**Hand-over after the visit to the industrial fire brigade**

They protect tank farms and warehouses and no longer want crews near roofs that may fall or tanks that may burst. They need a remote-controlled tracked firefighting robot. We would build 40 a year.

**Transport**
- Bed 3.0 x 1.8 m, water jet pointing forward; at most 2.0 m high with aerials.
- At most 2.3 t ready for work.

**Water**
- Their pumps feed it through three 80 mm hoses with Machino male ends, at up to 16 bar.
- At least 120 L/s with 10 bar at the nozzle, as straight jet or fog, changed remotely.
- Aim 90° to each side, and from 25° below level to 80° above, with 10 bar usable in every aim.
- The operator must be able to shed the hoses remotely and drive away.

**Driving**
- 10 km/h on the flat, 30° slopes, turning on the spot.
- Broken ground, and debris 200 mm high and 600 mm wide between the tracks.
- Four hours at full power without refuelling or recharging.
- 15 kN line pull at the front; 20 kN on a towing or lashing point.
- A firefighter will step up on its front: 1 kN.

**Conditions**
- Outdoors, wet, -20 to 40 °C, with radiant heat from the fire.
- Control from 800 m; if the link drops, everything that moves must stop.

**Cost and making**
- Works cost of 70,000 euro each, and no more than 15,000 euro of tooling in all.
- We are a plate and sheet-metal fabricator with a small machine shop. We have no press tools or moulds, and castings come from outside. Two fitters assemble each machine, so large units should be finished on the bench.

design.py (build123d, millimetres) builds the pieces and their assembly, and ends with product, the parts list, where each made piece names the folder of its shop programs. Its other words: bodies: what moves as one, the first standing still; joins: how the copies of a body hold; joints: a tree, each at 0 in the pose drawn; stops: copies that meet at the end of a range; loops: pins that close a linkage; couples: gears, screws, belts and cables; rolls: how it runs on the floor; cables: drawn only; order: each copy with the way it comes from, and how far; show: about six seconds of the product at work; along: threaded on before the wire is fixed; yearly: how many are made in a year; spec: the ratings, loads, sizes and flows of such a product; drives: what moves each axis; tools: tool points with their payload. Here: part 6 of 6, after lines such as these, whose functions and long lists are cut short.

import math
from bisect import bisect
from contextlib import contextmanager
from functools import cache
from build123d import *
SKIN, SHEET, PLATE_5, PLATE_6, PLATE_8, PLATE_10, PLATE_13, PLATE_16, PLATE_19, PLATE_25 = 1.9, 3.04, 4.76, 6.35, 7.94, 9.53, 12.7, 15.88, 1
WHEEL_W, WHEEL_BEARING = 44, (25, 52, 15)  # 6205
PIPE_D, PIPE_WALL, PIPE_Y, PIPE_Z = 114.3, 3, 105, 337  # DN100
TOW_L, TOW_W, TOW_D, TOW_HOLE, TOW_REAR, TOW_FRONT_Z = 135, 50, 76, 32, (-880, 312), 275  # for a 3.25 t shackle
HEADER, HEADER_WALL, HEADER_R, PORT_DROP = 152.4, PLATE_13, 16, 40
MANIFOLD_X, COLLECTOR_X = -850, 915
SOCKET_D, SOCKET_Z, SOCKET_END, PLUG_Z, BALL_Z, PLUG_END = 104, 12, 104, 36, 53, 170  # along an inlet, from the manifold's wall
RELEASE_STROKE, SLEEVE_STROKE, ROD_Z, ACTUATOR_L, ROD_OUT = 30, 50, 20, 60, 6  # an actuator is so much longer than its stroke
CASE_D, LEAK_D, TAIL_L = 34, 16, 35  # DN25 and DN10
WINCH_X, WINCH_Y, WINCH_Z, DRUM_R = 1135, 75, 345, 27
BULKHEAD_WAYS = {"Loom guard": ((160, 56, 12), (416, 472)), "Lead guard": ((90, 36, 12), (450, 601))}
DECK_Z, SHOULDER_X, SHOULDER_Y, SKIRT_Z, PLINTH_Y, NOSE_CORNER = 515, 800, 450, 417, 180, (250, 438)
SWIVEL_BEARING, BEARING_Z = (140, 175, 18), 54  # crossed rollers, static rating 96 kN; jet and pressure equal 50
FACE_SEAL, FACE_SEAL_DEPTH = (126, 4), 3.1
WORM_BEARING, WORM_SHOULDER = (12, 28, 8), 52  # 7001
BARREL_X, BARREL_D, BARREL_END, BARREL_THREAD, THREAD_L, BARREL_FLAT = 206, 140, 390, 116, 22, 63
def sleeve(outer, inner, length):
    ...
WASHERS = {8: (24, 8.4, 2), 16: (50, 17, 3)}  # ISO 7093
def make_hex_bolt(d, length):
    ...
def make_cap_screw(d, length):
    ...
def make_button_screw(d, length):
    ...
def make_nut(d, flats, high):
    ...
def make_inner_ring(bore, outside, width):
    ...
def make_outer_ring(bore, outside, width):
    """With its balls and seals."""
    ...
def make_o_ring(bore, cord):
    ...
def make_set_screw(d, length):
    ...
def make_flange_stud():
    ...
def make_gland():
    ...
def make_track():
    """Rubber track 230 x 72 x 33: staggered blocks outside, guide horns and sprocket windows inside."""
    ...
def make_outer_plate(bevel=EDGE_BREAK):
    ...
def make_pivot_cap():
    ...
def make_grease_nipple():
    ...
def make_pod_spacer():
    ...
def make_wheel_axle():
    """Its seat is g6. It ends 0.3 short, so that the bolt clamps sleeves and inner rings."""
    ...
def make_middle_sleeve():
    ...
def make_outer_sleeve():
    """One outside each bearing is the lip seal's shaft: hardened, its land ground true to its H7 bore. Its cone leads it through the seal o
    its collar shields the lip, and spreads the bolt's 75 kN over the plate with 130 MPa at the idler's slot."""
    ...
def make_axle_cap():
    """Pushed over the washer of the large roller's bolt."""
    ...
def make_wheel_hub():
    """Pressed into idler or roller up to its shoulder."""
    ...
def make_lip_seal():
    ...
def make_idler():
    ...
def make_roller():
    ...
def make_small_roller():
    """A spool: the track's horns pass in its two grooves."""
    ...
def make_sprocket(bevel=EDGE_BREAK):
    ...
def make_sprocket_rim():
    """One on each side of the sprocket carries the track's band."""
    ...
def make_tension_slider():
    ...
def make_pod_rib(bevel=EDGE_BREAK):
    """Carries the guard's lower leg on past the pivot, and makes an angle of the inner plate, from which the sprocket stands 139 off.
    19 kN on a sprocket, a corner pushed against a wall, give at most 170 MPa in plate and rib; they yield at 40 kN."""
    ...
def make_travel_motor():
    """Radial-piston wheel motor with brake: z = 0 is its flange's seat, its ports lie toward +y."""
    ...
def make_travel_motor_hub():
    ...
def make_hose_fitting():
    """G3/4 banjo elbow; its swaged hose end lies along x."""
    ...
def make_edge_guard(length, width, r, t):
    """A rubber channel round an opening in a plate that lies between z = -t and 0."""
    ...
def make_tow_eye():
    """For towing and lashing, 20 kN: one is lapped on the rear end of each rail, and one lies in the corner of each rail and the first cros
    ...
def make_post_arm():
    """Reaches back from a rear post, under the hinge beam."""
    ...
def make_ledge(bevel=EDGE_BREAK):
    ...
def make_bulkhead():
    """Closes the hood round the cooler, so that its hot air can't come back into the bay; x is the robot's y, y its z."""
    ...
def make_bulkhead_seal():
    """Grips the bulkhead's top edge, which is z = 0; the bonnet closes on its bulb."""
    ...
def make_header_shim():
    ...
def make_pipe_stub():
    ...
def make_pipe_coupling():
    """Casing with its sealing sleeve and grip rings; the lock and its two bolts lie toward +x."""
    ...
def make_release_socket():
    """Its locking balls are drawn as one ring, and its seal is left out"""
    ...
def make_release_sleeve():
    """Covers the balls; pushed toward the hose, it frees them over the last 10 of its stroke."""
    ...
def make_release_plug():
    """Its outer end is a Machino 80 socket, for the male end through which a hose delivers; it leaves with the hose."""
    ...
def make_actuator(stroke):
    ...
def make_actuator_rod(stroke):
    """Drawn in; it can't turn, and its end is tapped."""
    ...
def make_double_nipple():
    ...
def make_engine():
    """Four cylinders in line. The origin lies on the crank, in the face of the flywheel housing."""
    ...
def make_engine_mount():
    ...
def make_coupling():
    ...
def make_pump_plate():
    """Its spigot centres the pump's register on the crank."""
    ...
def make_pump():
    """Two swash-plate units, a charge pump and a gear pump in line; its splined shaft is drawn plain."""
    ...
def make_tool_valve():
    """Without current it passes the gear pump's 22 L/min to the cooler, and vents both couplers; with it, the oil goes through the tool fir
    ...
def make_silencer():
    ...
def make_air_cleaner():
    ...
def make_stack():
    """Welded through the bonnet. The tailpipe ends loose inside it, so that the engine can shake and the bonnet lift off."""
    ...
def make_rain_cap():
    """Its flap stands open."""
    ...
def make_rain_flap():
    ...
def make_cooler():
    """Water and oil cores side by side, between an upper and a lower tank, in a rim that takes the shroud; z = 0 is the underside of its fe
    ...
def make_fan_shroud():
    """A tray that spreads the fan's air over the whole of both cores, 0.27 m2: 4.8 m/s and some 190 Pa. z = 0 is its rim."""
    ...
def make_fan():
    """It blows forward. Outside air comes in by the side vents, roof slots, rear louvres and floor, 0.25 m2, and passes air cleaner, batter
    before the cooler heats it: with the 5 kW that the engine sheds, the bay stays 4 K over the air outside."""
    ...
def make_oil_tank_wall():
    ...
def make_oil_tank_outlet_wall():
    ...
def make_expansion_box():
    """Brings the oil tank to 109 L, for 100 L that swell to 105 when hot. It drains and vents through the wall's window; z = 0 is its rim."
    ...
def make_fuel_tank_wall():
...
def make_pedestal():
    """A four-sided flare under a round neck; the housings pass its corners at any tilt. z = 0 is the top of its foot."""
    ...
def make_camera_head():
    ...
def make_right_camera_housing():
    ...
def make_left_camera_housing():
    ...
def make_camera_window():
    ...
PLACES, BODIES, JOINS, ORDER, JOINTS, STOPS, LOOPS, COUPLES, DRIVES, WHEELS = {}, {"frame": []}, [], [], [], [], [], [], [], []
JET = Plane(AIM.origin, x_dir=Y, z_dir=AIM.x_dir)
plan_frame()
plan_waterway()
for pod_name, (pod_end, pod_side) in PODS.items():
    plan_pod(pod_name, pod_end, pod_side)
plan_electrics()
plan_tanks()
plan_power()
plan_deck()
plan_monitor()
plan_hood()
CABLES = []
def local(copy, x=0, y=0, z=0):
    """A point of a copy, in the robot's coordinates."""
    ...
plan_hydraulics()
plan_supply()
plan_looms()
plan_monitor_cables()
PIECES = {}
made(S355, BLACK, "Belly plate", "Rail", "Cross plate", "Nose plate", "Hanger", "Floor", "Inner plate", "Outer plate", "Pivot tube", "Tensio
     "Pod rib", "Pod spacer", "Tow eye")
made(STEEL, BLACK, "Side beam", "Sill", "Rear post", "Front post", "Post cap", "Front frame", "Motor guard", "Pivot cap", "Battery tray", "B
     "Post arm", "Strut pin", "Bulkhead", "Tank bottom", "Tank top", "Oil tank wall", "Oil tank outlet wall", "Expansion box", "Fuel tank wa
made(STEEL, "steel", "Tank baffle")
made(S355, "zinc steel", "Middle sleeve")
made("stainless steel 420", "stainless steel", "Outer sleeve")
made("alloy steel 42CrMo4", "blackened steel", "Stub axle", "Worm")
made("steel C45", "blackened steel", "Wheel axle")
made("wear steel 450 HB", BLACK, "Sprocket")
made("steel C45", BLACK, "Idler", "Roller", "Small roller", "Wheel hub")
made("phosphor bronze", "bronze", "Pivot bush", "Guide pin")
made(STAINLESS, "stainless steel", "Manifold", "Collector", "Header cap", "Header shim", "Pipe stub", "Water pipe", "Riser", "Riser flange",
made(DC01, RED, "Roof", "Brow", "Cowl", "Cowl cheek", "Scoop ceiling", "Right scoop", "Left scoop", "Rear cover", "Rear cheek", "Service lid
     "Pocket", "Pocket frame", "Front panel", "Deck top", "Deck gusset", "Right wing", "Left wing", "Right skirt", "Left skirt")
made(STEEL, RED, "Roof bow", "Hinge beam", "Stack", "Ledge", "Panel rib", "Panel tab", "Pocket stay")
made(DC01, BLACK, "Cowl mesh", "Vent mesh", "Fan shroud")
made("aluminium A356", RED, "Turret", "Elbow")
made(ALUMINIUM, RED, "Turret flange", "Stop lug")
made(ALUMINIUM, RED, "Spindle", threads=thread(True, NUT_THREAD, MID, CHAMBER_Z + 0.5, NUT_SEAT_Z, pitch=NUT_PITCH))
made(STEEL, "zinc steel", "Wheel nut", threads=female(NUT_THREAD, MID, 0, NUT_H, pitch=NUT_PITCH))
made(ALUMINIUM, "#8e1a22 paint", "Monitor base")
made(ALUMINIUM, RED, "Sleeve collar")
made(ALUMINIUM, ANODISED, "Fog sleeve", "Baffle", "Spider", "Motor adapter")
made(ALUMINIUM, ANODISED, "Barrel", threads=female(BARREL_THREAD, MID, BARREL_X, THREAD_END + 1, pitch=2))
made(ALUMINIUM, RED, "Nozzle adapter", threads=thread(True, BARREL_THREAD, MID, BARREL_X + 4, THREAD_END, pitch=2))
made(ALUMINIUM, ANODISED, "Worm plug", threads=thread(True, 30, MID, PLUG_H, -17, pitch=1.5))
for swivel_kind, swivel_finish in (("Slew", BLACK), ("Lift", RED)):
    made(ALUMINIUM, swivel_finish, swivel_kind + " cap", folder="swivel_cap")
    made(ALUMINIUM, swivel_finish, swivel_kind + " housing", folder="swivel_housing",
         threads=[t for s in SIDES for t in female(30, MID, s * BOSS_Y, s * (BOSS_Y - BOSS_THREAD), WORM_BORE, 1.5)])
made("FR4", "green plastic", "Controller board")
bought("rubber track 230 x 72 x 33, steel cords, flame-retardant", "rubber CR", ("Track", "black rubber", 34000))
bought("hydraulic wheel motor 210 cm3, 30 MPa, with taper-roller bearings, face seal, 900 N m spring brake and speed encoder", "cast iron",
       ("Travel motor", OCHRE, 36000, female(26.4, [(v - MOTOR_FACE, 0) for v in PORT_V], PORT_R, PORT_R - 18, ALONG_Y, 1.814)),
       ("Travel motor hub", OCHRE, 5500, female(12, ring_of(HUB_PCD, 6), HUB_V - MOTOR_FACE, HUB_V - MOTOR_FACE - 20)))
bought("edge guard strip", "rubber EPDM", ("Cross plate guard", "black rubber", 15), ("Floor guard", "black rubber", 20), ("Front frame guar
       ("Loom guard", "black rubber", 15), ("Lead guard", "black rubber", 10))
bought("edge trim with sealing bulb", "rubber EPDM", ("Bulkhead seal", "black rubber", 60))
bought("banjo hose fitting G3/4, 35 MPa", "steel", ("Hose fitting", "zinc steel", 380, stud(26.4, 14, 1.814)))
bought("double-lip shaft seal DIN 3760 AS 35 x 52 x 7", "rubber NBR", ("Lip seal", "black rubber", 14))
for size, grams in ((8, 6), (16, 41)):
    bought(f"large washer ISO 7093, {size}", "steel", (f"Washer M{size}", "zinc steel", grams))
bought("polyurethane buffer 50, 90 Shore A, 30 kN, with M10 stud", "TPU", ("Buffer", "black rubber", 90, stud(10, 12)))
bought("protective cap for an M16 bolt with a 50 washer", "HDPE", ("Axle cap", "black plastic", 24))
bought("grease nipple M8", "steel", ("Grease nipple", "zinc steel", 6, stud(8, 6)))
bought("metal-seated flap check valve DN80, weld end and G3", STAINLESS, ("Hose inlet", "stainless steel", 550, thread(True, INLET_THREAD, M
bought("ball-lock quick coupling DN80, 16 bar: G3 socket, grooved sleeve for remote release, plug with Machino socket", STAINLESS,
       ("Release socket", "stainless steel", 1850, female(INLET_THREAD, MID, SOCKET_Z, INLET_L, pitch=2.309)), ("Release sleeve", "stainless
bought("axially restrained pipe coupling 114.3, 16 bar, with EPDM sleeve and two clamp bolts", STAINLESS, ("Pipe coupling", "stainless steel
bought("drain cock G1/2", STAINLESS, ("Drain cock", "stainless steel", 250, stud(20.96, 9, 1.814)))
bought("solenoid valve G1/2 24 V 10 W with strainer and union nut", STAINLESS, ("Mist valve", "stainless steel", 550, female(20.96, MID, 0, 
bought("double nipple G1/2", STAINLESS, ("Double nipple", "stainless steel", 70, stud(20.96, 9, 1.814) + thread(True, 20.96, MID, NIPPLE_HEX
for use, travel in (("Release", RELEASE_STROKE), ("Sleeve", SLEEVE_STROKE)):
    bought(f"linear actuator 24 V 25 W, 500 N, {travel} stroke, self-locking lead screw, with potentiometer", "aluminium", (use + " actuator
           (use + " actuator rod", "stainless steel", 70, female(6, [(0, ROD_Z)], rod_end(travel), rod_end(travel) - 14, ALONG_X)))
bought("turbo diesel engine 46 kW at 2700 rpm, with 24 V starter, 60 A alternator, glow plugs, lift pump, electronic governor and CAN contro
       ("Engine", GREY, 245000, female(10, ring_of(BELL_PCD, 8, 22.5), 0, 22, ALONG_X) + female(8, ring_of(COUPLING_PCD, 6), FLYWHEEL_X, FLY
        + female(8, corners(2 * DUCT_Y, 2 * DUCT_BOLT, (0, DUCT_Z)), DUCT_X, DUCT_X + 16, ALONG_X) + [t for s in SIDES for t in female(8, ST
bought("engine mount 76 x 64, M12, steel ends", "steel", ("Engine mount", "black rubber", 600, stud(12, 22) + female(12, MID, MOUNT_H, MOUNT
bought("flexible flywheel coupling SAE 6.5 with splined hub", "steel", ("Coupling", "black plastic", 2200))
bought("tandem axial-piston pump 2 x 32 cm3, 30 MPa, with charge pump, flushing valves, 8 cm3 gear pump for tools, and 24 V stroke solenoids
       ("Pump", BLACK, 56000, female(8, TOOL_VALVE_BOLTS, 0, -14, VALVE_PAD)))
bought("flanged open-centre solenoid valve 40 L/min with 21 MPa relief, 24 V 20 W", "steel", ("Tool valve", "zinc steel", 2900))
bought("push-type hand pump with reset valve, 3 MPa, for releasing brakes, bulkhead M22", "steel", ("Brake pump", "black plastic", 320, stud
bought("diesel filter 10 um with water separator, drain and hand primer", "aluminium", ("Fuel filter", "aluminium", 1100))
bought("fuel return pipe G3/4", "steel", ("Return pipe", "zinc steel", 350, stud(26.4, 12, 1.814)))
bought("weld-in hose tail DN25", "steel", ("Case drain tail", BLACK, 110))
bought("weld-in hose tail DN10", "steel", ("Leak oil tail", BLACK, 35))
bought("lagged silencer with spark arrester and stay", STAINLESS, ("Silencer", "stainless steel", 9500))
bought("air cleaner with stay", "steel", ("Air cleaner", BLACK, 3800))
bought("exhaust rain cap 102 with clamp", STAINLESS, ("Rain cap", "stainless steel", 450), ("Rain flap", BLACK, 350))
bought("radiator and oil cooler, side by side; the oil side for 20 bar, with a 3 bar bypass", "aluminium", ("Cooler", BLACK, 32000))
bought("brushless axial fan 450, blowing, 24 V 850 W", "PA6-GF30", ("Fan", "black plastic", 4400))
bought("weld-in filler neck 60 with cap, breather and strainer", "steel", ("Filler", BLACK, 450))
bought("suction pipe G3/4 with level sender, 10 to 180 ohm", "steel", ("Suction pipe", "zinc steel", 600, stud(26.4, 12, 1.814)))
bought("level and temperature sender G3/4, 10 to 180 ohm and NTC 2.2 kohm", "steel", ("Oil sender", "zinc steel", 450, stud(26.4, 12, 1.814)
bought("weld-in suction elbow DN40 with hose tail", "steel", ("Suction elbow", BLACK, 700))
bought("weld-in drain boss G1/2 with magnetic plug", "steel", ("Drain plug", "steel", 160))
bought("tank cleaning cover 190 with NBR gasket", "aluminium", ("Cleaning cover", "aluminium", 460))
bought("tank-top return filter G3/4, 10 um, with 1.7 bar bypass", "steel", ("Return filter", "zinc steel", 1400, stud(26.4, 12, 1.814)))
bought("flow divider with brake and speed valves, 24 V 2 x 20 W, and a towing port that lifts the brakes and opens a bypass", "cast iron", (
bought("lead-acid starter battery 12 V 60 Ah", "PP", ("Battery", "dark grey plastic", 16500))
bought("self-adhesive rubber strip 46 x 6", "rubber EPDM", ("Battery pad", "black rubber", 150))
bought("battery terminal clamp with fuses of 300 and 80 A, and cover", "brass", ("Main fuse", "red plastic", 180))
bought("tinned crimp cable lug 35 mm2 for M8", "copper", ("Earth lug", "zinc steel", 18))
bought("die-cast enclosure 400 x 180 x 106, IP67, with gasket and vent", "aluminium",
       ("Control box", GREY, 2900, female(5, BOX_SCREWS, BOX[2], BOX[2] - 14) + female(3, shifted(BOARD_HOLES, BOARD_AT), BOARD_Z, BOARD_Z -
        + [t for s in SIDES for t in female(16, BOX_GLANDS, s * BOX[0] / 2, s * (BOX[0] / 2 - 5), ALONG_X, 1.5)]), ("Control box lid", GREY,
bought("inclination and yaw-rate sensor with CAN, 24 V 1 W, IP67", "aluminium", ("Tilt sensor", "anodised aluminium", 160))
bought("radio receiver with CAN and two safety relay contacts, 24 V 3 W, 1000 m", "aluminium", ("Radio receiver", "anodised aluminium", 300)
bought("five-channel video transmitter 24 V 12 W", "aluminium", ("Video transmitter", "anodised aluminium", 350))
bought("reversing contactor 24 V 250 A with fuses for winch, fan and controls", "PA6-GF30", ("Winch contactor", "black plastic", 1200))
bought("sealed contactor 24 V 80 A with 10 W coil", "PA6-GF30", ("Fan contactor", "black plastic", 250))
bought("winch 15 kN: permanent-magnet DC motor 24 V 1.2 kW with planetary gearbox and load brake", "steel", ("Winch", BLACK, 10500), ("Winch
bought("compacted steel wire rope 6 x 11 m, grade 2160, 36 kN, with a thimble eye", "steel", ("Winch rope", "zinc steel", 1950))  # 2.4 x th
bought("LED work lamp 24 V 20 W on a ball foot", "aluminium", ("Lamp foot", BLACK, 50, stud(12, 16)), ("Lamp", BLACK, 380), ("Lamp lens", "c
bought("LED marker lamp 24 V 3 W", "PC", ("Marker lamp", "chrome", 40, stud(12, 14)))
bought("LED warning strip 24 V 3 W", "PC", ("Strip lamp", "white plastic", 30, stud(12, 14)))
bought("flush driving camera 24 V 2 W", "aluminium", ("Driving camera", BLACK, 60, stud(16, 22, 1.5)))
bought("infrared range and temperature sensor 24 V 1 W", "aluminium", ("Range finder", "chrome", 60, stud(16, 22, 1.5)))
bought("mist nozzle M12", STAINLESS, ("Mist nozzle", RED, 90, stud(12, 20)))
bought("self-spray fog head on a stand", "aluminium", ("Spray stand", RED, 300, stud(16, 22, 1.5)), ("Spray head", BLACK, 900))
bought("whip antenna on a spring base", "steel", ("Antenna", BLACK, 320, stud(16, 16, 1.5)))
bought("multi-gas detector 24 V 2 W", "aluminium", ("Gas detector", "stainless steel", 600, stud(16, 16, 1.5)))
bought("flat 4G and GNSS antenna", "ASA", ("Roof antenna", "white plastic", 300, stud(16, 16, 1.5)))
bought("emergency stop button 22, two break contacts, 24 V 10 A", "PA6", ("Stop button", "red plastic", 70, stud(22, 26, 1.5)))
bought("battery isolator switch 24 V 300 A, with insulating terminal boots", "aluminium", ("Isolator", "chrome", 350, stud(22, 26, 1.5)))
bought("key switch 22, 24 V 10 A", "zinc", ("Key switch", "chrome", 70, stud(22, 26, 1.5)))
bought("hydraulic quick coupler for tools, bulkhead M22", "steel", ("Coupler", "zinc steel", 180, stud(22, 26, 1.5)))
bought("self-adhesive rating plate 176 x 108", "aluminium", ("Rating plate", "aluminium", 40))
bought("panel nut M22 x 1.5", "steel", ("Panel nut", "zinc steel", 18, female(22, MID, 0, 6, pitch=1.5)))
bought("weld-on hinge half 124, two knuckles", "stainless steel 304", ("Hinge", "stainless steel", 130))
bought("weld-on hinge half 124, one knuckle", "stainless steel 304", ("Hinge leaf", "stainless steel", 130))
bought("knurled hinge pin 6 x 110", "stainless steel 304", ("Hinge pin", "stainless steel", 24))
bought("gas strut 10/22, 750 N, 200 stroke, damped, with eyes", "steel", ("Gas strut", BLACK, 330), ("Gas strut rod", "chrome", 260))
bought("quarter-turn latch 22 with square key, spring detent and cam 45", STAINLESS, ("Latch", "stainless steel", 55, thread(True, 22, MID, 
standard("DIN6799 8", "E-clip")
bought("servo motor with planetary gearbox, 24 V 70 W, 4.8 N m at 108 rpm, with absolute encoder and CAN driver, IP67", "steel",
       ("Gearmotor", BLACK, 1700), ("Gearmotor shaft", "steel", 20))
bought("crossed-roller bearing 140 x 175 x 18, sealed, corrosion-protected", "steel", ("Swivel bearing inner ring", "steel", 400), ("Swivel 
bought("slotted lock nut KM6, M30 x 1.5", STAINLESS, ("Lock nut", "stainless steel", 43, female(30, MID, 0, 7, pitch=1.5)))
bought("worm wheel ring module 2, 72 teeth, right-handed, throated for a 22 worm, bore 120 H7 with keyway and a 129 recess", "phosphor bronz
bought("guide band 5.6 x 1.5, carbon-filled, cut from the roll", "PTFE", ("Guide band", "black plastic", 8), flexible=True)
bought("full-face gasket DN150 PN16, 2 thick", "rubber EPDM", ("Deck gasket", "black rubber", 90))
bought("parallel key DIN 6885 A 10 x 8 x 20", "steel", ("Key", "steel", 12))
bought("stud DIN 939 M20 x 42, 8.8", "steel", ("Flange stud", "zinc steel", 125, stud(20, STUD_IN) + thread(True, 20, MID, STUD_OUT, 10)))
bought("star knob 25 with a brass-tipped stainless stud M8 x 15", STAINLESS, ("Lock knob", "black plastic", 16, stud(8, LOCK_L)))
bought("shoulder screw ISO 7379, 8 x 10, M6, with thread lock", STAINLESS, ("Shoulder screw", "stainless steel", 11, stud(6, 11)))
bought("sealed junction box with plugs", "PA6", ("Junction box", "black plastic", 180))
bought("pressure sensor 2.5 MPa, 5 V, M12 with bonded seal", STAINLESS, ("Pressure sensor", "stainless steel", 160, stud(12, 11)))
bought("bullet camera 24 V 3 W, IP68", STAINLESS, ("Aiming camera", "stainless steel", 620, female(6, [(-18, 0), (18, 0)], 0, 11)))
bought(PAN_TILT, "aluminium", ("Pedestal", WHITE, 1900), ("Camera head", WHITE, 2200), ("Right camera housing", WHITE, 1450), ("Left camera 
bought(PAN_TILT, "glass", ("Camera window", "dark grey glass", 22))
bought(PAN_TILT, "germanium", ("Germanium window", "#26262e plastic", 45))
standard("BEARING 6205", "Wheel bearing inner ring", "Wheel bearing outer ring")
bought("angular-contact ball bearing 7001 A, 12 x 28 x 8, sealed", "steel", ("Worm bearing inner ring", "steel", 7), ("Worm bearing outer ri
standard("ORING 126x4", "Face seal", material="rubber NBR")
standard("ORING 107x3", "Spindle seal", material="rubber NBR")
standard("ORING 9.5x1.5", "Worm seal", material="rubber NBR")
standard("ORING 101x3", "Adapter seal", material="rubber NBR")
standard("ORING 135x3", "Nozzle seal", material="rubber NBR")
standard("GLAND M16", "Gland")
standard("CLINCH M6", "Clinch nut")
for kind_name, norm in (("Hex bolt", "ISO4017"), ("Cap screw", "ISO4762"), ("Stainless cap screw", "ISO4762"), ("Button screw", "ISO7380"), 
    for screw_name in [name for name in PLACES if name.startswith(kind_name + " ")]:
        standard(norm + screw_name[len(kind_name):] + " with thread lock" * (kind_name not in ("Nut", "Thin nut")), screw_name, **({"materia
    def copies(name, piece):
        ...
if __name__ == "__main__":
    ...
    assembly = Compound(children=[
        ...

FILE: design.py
        *copies("Travel motor", make_travel_motor()),  # Travel motor
        *copies("Travel motor hub", make_travel_motor_hub()),  # Travel motor hub
        *copies("Hex bolt M12x30", make_hex_bolt(12, 30)),  # Hex bolt M12x30
        *copies("Hose fitting", make_hose_fitting()),  # Hose fitting
        *copies("Sprocket rim", make_sprocket_rim()),  # Sprocket rim
        *copies("Sprocket", make_sprocket()),  # Sprocket
        *copies("Hex bolt M12x55", make_hex_bolt(12, 55)),  # Hex bolt M12x55
        *copies("Pod spacer", make_pod_spacer()),  # Pod spacer
        *copies("Wheel axle", make_wheel_axle()),  # Wheel axle
        *copies("Idler", make_idler()),  # Idler
        *copies("Wheel bearing inner ring", make_inner_ring(*WHEEL_BEARING)),  # Wheel bearing inner ring
        *copies("Wheel bearing outer ring", make_outer_ring(*WHEEL_BEARING)),  # Wheel bearing outer ring
        *copies("Middle sleeve", make_middle_sleeve()),  # Middle sleeve
        *copies("Outer sleeve", make_outer_sleeve()),  # Outer sleeve
        *copies("Roller", make_roller()),  # Roller
        *copies("Small roller", make_small_roller()),  # Small roller
        *copies("Track", make_track()),  # Track
        *copies("Outer plate", make_outer_plate()),  # Outer plate
        *copies("Tension slider", make_tension_slider()),  # Tension slider
        *copies("Hex bolt M16x50", make_hex_bolt(16, 50)),  # Hex bolt M16x50
        *copies("Nut M10", make_nut(10, 16, 8.4)),  # Nut M10
        *copies("Hex bolt M16x40", make_hex_bolt(16, 40)),  # Hex bolt M16x40
        *copies("Pivot cap", make_pivot_cap()),  # Pivot cap
        *copies("Button screw M8x25", make_button_screw(8, 25)),  # Button screw M8x25
        *copies("Grease nipple", make_grease_nipple()),  # Grease nipple
        *copies("Battery", make_battery()),  # Battery
        *copies("Battery strap", make_battery_strap()),  # Battery strap
        *copies("Battery pad", make_battery_pad()),  # Battery pad
        *copies("Cap screw M8x12", make_cap_screw(8, 12)),  # Cap screw M8x12
        *copies("Main fuse", make_main_fuse()),  # Main fuse
        *copies("Control box", make_control_box()),  # Control box
        *copies("Gland", make_gland()),  # Gland
        *copies("Controller board", make_controller_board()),  # Controller board
        *copies("Cap screw M3x8", make_cap_screw(3, 8)),  # Cap screw M3x8
        *copies("Radio receiver", make_module()),  # Radio receiver
        *copies("Video transmitter", make_module()),  # Video transmitter
        *copies("Cap screw M4x8", make_cap_screw(4, 8)),  # Cap screw M4x8
        *copies("Control box lid", make_control_box_lid()),  # Control box lid
        *copies("Cap screw M5x16", make_cap_screw(5, 16)),  # Cap screw M5x16
        *copies("Cap screw M8x16", make_cap_screw(8, 16)),  # Cap screw M8x16
        *copies("Winch contactor", make_contactor()),  # Winch contactor
        *copies("Cap screw M8x20", make_cap_screw(8, 20)),  # Cap screw M8x20
        *copies("Tank bottom", make_tank_bottom()),  # Tank bottom
        *copies("Oil tank wall", make_oil_tank_wall()),  # Oil tank wall
        *copies("Tank baffle", make_tank_baffle()),  # Tank baffle
        *copies("Tank top", make_tank_top()),  # Tank top
        *copies("Filler", make_filler()),  # Filler
        *copies("Suction pipe", make_suction_pipe()),  # Suction pipe
        *copies("Return filter", make_return_filter()),  # Return filter
        *copies("Valve block", make_valve_block()),  # Valve block
        *copies("Fuel tank wall", make_fuel_tank_wall()),  # Fuel tank wall
        *copies("Engine mount", make_engine_mount()),  # Engine mount
        *copies("Nut M12", make_nut(12, 18, 10.8)),  # Nut M12
        *copies("Engine", make_engine()),  # Engine
        *copies("Coupling", make_coupling()),  # Coupling
        *copies("Pump plate", make_pump_plate()),  # Pump plate
        *copies("Hex bolt M10x30", make_hex_bolt(10, 30)),  # Hex bolt M10x30
        *copies("Pump", make_pump()),  # Pump
        *copies("Silencer", make_silencer()),  # Silencer
        *copies("Air cleaner", make_air_cleaner()),  # Air cleaner
        *copies("Cooler", make_cooler()),  # Cooler
        *copies("Fan", make_fan()),  # Fan
        *copies("Cap screw M6x16", make_cap_screw(6, 16)),  # Cap screw M6x16
        *copies("Deck top", make_deck_top()),  # Deck top
        *copies("Deck gusset", make_deck_gusset()),  # Deck gusset
        *copies("Right wing", make_right_wing()),  # Right wing
        *copies("Right skirt", make_right_skirt()),  # Right skirt
        *copies("Left wing", make_left_wing()),  # Left wing
        *copies("Left skirt", make_left_skirt()),  # Left skirt
        *copies("Driving camera", make_nose_sensor()),  # Driving camera
        *copies("Thin nut M16x1.5", make_nut(16, 24, 8)),  # Thin nut M16x1.5
        *copies("Lamp foot", make_lamp_foot()),  # Lamp foot
        *copies("Lamp", make_lamp()),  # Lamp
        *copies("Lamp lens", make_lamp_lens()),  # Lamp lens
        *copies("Thin nut M12", make_nut(12, 18, 6)),  # Thin nut M12
        *copies("Range finder", make_nose_sensor()),  # Range finder
        *copies("Winch", make_winch()),  # Winch
        *copies("Winch drum", make_winch_drum()),  # Winch drum
        *copies("Cap screw M10x25", make_cap_screw(10, 25)),  # Cap screw M10x25
        *copies("Winch rope", make_winch_rope()),  # Winch rope
        *copies("Front panel", make_front_panel()),  # Front panel
        *copies("Button screw M6x10", make_button_screw(6, 10)),  # Button screw M6x10
        *copies("Face seal", make_o_ring(*FACE_SEAL)),  # Face seal
        *copies("Flange stud", make_flange_stud()),  # Flange stud
        *copies("Turret", make_turret()),  # Turret
        *copies("Spindle", make_spindle()),  # Spindle
        *copies("Turret flange", make_turret_flange()),  # Turret flange
        *copies("Slew cap", make_swivel_cap()),  # Slew cap
        *copies("Swivel bearing inner ring", make_inner_ring(*SWIVEL_BEARING)),  # Swivel bearing inner ring
        *copies("Swivel bearing outer ring", make_outer_ring(*SWIVEL_BEARING)),  # Swivel bearing outer ring
        *copies("Key", make_key()),  # Key
        *copies("Worm wheel", make_worm_wheel()),  # Worm wheel
        *copies("Wheel nut", make_wheel_nut()),  # Wheel nut
        *copies("Set screw M4x5", make_set_screw(4, 5)),  # Set screw M4x5
        *copies("Slew housing", make_swivel_housing()),  # Slew housing
        *copies("Worm bearing inner ring", make_inner_ring(*WORM_BEARING)),  # Worm bearing inner ring
        *copies("Worm bearing outer ring", make_outer_ring(*WORM_BEARING)),  # Worm bearing outer ring
        *copies("Worm plug", make_worm_plug()),  # Worm plug
        *copies("Worm", make_worm()),  # Worm
        *copies("Gearmotor", make_gearmotor()),  # Gearmotor
        *copies("Gearmotor shaft", make_gearmotor_shaft()),  # Gearmotor shaft
        *copies("Motor adapter", make_motor_adapter()),  # Motor adapter
        *copies("Monitor base", make_monitor_base()),  # Monitor base
        *copies("Elbow", make_elbow()),  # Elbow
        *copies("Nozzle adapter", make_nozzle_adapter()),  # Nozzle adapter
        *copies("Lift cap", make_swivel_cap()),  # Lift cap
        *copies("Lift housing", make_swivel_housing()),  # Lift housing
        *copies("Junction box", make_junction_box()),  # Junction box
        *copies("Cap screw M4x55", make_cap_screw(4, 55)),  # Cap screw M4x55
        *copies("Adapter seal", make_o_ring(101, 3)),  # Adapter seal
        *copies("Barrel", make_barrel()),  # Barrel
        *copies("Nozzle seal", make_o_ring(135, 3)),  # Nozzle seal
        *copies("Spider", make_spider()),  # Spider
        *copies("Stem", make_stem()),  # Stem
        *copies("Stainless cap screw M12x45", make_cap_screw(12, 45)),  # Stainless cap screw M12x45
        *copies("Fog sleeve", make_fog_sleeve()),  # Fog sleeve
        *copies("Sleeve collar", make_sleeve_collar()),  # Sleeve collar
        *copies("Cap screw M5x35", make_cap_screw(5, 35)),  # Cap screw M5x35
        *copies("Baffle", make_baffle()),  # Baffle
        *copies("Pressure sensor", make_pressure_sensor()),  # Pressure sensor
        *copies("Camera bracket", make_camera_bracket()),  # Camera bracket
        *copies("Aiming camera", make_aiming_camera()),  # Aiming camera
        *copies("Cap screw M6x12", make_cap_screw(6, 12)),  # Cap screw M6x12
        *copies("Hex bolt M6x16", make_hex_bolt(6, 16)),  # Hex bolt M6x16
        *copies("Nut M20", make_nut(20, 30, 18)),  # Nut M20
        *copies("Roof", make_roof()),  # Roof
        *copies("Roof bow", make_roof_bow()),  # Roof bow
        *copies("Brow", make_brow()),  # Brow
        *copies("Cowl", make_cowl()),  # Cowl
        *copies("Cowl mesh", make_cowl_mesh()),  # Cowl mesh
        *copies("Cowl cheek", make_cowl_cheek()),  # Cowl cheek
        *copies("Scoop ceiling", make_scoop_ceiling()),  # Scoop ceiling
        *copies("Right scoop", make_right_scoop()),  # Right scoop
        *copies("Left scoop", make_left_scoop()),  # Left scoop
        *copies("Front camera post", make_front_camera_post()),  # Front camera post
        *copies("Rear camera post", make_rear_camera_post()),  # Rear camera post
        *copies("Rear cover", make_rear_cover()),  # Rear cover
        *copies("Rear cheek", make_rear_cheek()),  # Rear cheek
        *copies("Hinge", make_hinge()),  # Hinge
        *copies("Service lid", make_service_lid()),  # Service lid
        *copies("Marker lamp", make_marker_lamp()),  # Marker lamp
        *copies("Strip lamp", make_strip_lamp()),  # Strip lamp
        *copies("Mist nozzle", make_mist_nozzle()),  # Mist nozzle
        *copies("Antenna", make_antenna()),  # Antenna
        *copies("Gas detector", make_gas_detector()),  # Gas detector
        *copies("Roof antenna", make_roof_antenna()),  # Roof antenna
        *copies("Spray stand", make_spray_stand()),  # Spray stand
        *copies("Spray head", make_spray_head()),  # Spray head
        *copies("Pedestal", make_pedestal()),  # Pedestal
        *copies("Camera head", make_camera_head()),  # Camera head
        *copies("Right camera housing", make_right_camera_housing()),  # Right camera housing
        *copies("Camera window", make_camera_window()),  # Camera window
        *copies("Left camera housing", make_left_camera_housing()),  # Left camera housing
        *copies("Button screw M8x16", make_button_screw(8, 16)),  # Button screw M8x16
        *copies("Rain cap", make_rain_cap()),  # Rain cap
        *copies("Rain flap", make_rain_flap()),  # Rain flap
        *copies("Side panel", make_side_panel()),  # Side panel
        *copies("Right vent", make_right_vent()),  # Right vent
        *copies("Vent mesh", make_vent_mesh()),  # Vent mesh
        *copies("Pocket", make_pocket()),  # Pocket
        *copies("Pocket frame", make_pocket_frame()),  # Pocket frame
        *copies("Isolator", make_isolator()),  # Isolator
        *copies("Panel nut", make_nut(22, 30, 6)),  # Panel nut
        *copies("Coupler", make_coupler()),  # Coupler
        *copies("Button screw M6x40", make_button_screw(6, 40)),  # Button screw M6x40
        *copies("Left vent", make_left_vent()),  # Left vent
        *copies("Stop button", make_stop_button()),  # Stop button
        *copies("Key switch", make_key_switch()),  # Key switch
        *copies("Cap screw M8x90", make_cap_screw(8, 90)),  # Cap screw M8x90
        *copies("Stainless cap screw M12x70", make_cap_screw(12, 70)),  # Stainless cap screw M12x70
        *copies("Stainless cap screw M6x16", make_cap_screw(6, 16)),  # Stainless cap screw M6x16
        *copies("Stainless cap screw M6x20", make_cap_screw(6, 20)),  # Stainless cap screw M6x20
        *copies("Cap screw M5x20", make_cap_screw(5, 20)),  # Cap screw M5x20
        *copies("Stop lug", make_stop_lug()),  # Stop lug
        *copies("Lock nut", make_lock_nut()),  # Lock nut
        *copies("Spindle seal", make_o_ring(107, 3)),  # Spindle seal
        *copies("Worm seal", make_o_ring(9.5, 1.5)),  # Worm seal
        *copies("Guide band", make_guide_band()),  # Guide band
        *copies("Deck gasket", make_deck_gasket()),  # Deck gasket
        *copies("Release actuator", make_actuator(RELEASE_STROKE)),  # Release actuator
        *copies("Release actuator rod", make_actuator_rod(RELEASE_STROKE)),  # Release actuator rod
        *copies("Sleeve actuator", make_actuator(SLEEVE_STROKE)),  # Sleeve actuator
        *copies("Sleeve actuator rod", make_actuator_rod(SLEEVE_STROKE)),  # Sleeve actuator rod
        *copies("Germanium window", make_camera_window()),  # Germanium window
        *copies("Wheel hub", make_wheel_hub()),  # Wheel hub
        *copies("Lip seal", make_lip_seal()),  # Lip seal
        *copies("Washer M16", sleeve(*WASHERS[16])),  # Washer M16
        *copies("Washer M8", sleeve(*WASHERS[8])),  # Washer M8
        *copies("Hex bolt M10x70", make_hex_bolt(10, 70)),  # Hex bolt M10x70
        *copies("Header shim", make_header_shim()),  # Header shim
        *copies("Pipe stub", make_pipe_stub()),  # Pipe stub
        *copies("Pipe coupling", make_pipe_coupling()),  # Pipe coupling
        *copies("Oil tank outlet wall", make_oil_tank_outlet_wall()),  # Oil tank outlet wall
        *copies("Oil sender", make_oil_sender()),  # Oil sender
        *copies("Suction elbow", make_suction_elbow()),  # Suction elbow
        *copies("Drain plug", make_drain_plug()),  # Drain plug
        *copies("Cleaning cover", make_cleaning_cover()),  # Cleaning cover
        *copies("Stack", make_stack()),  # Stack
        *copies("Post arm", make_post_arm()),  # Post arm
        *copies("Ledge", make_ledge()),  # Ledge
        *copies("Bulkhead", make_bulkhead()),  # Bulkhead
        *copies("Bulkhead seal", make_bulkhead_seal()),  # Bulkhead seal
        *copies("Loom guard", make_edge_guard(*BULKHEAD_WAYS["Loom guard"][0], SHEET)),  # Loom guard
        *copies("Lead guard", make_edge_guard(*BULKHEAD_WAYS["Lead guard"][0], SHEET)),  # Lead guard
        *copies("Hinge leaf", make_hinge_leaf()),  # Hinge leaf
        *copies("Hinge beam", make_hinge_beam()),  # Hinge beam
        *copies("Latch", make_latch()),  # Latch
        *copies("Latch cam", make_latch_cam()),  # Latch cam
        *copies("Strut pin", make_strut_pin()),  # Strut pin
        *copies("E-clip", make_e_clip()),  # E-clip
        *copies("Gas strut", make_strut()),  # Gas strut
        *copies("Gas strut rod", make_strut_rod()),  # Gas strut rod
        *copies("Panel rib", make_panel_rib()),  # Panel rib
        *copies("Panel tab", make_panel_tab()),  # Panel tab
        *copies("Button screw M8x45", make_button_screw(8, 45)),  # Button screw M8x45
        *copies("Hinge pin", make_hinge_pin()),  # Hinge pin
        *copies("Axle cap", make_axle_cap()),  # Axle cap
        *copies("Timing shim", make_timing_shim()),  # Timing shim
        *copies("Lock knob", make_lock_knob()),  # Lock knob
        *copies("Shoulder screw", make_shoulder_screw()),  # Shoulder screw
        *copies("Tow eye", make_tow_eye()),  # Tow eye
        *copies("Release socket", make_release_socket()),  # Release socket
        *copies("Release sleeve", make_release_sleeve()),  # Release sleeve
        *copies("Release plug", make_release_plug()),  # Release plug
        *copies("Double nipple", make_double_nipple()),  # Double nipple
        *copies("Tool valve", make_tool_valve()),  # Tool valve
        *copies("Brake pump", make_brake_pump()),  # Brake pump
        *copies("Fuel filter", make_fuel_filter()),  # Fuel filter
        *copies("Return pipe", make_return_pipe()),  # Return pipe
        *copies("Case drain tail", make_hose_tail(CASE_D)),  # Case drain tail
        *copies("Leak oil tail", make_hose_tail(LEAK_D)),  # Leak oil tail
        *copies("Fan shroud", make_fan_shroud()),  # Fan shroud
        *copies("Cap screw M6x20", make_cap_screw(6, 20)),  # Cap screw M6x20
        *copies("Tilt sensor", make_tilt_sensor()),  # Tilt sensor
        *copies("Pocket stay", make_pocket_stay()),  # Pocket stay
        *copies("Rating plate", make_rating_plate()),  # Rating plate
        *copies("Pod rib", make_pod_rib()),  # Pod rib
        *copies("Button screw M6x8", make_button_screw(6, 8)),  # Button screw M6x8
        *copies("Expansion box", make_expansion_box()),  # Expansion box
        *copies("Earth lug", make_earth_lug()),  # Earth lug
        *copies("Fan contactor", make_fan_contactor()),  # Fan contactor
    ])

product = {
    "name": "Four-track diesel firefighting robot", "yearly": 40,
    "pieces": PIECES, "bodies": BODIES, "joins": JOINS, "joints": JOINTS, "stops": STOPS, "loops": LOOPS, "couples": COUPLES, "drives": DRIVES, "cables": CABLES, "order": ORDER,
    "rolls": {"along": [1, 0, 0], "wheels": WHEELS},
    "tools": [{"on": "Baffle-1", "at": list(JET.offset(BAFFLE_X + BAFFLE_T).origin), "payload_kg": 4}],  # the water that stands in elbow and barrel
    "show": [{"move": {"roll": 900, "pan": 40}, "seconds": 1.5},
             {"move": {"pan": -40, "tilt": -25, "slew": -45, "elevation": -25}, "seconds": 1.2},
             {"move": {"pan": 40, "slew": 45, "sleeve": -SLEEVE_STROKE}, "seconds": 1.5},
             {"move": {"pan": 0, "tilt": 20, "slew": 0, "elevation": 45, "winch": 360}, "seconds": 1.2},
             {"move": {"tilt": 0, "elevation": 0, "sleeve": 0, "hose release": RELEASE_STROKE}, "seconds": 1}],
    "spec": {"size": [None, 1600, None], "grams": 2000000, "volts": 24, "use": "vehicle, outdoor, wet", "celsius": [-20, 40],
             "flows": [{"of": "water", "bar": 16, "in": [MANIFOLD_X - HEADER / 2 - PLUG_END + 10, 0, PIPE_Z], "out": list(JET.from_local_coords((30, 0, BARREL_END - 5))), "bore": 30}],  # the width of the spider's windows; the way's least area is that of a 65 bore
             "loads": [{"on": "Barrel-1", "newtons": 10700, "way": list(-JET.z_dir), "at": list(JET.offset(BARREL_END).origin)},
                       {"on": "Winch-1", "newtons": 15000, "way": [1, 0, 0], "at": [WINCH_X, WINCH_Y, WINCH_Z]},
                       *({"on": copy, "newtons": 20000, "way": [end, 0, 0], "at": list(local(copy, TOW_L + TOW_HOLE / 2, TOW_D / 2))} for copy, end in (("Tow eye-1", -1), ("Tow eye-2", 1))),
                       {"on": "Right wing-1", "newtons": 1000, "way": [0, 0, -1], "at": [SHOULDER_X - 60, -SHOULDER_Y - 40, DECK_Z + 7]},  # a firefighter steps on it
                       *({"in": copy, "bar": 16} for copy in ("Manifold-1", "Collector-1", "Turret-1", "Elbow-1", "Barrel-1"))]},
}
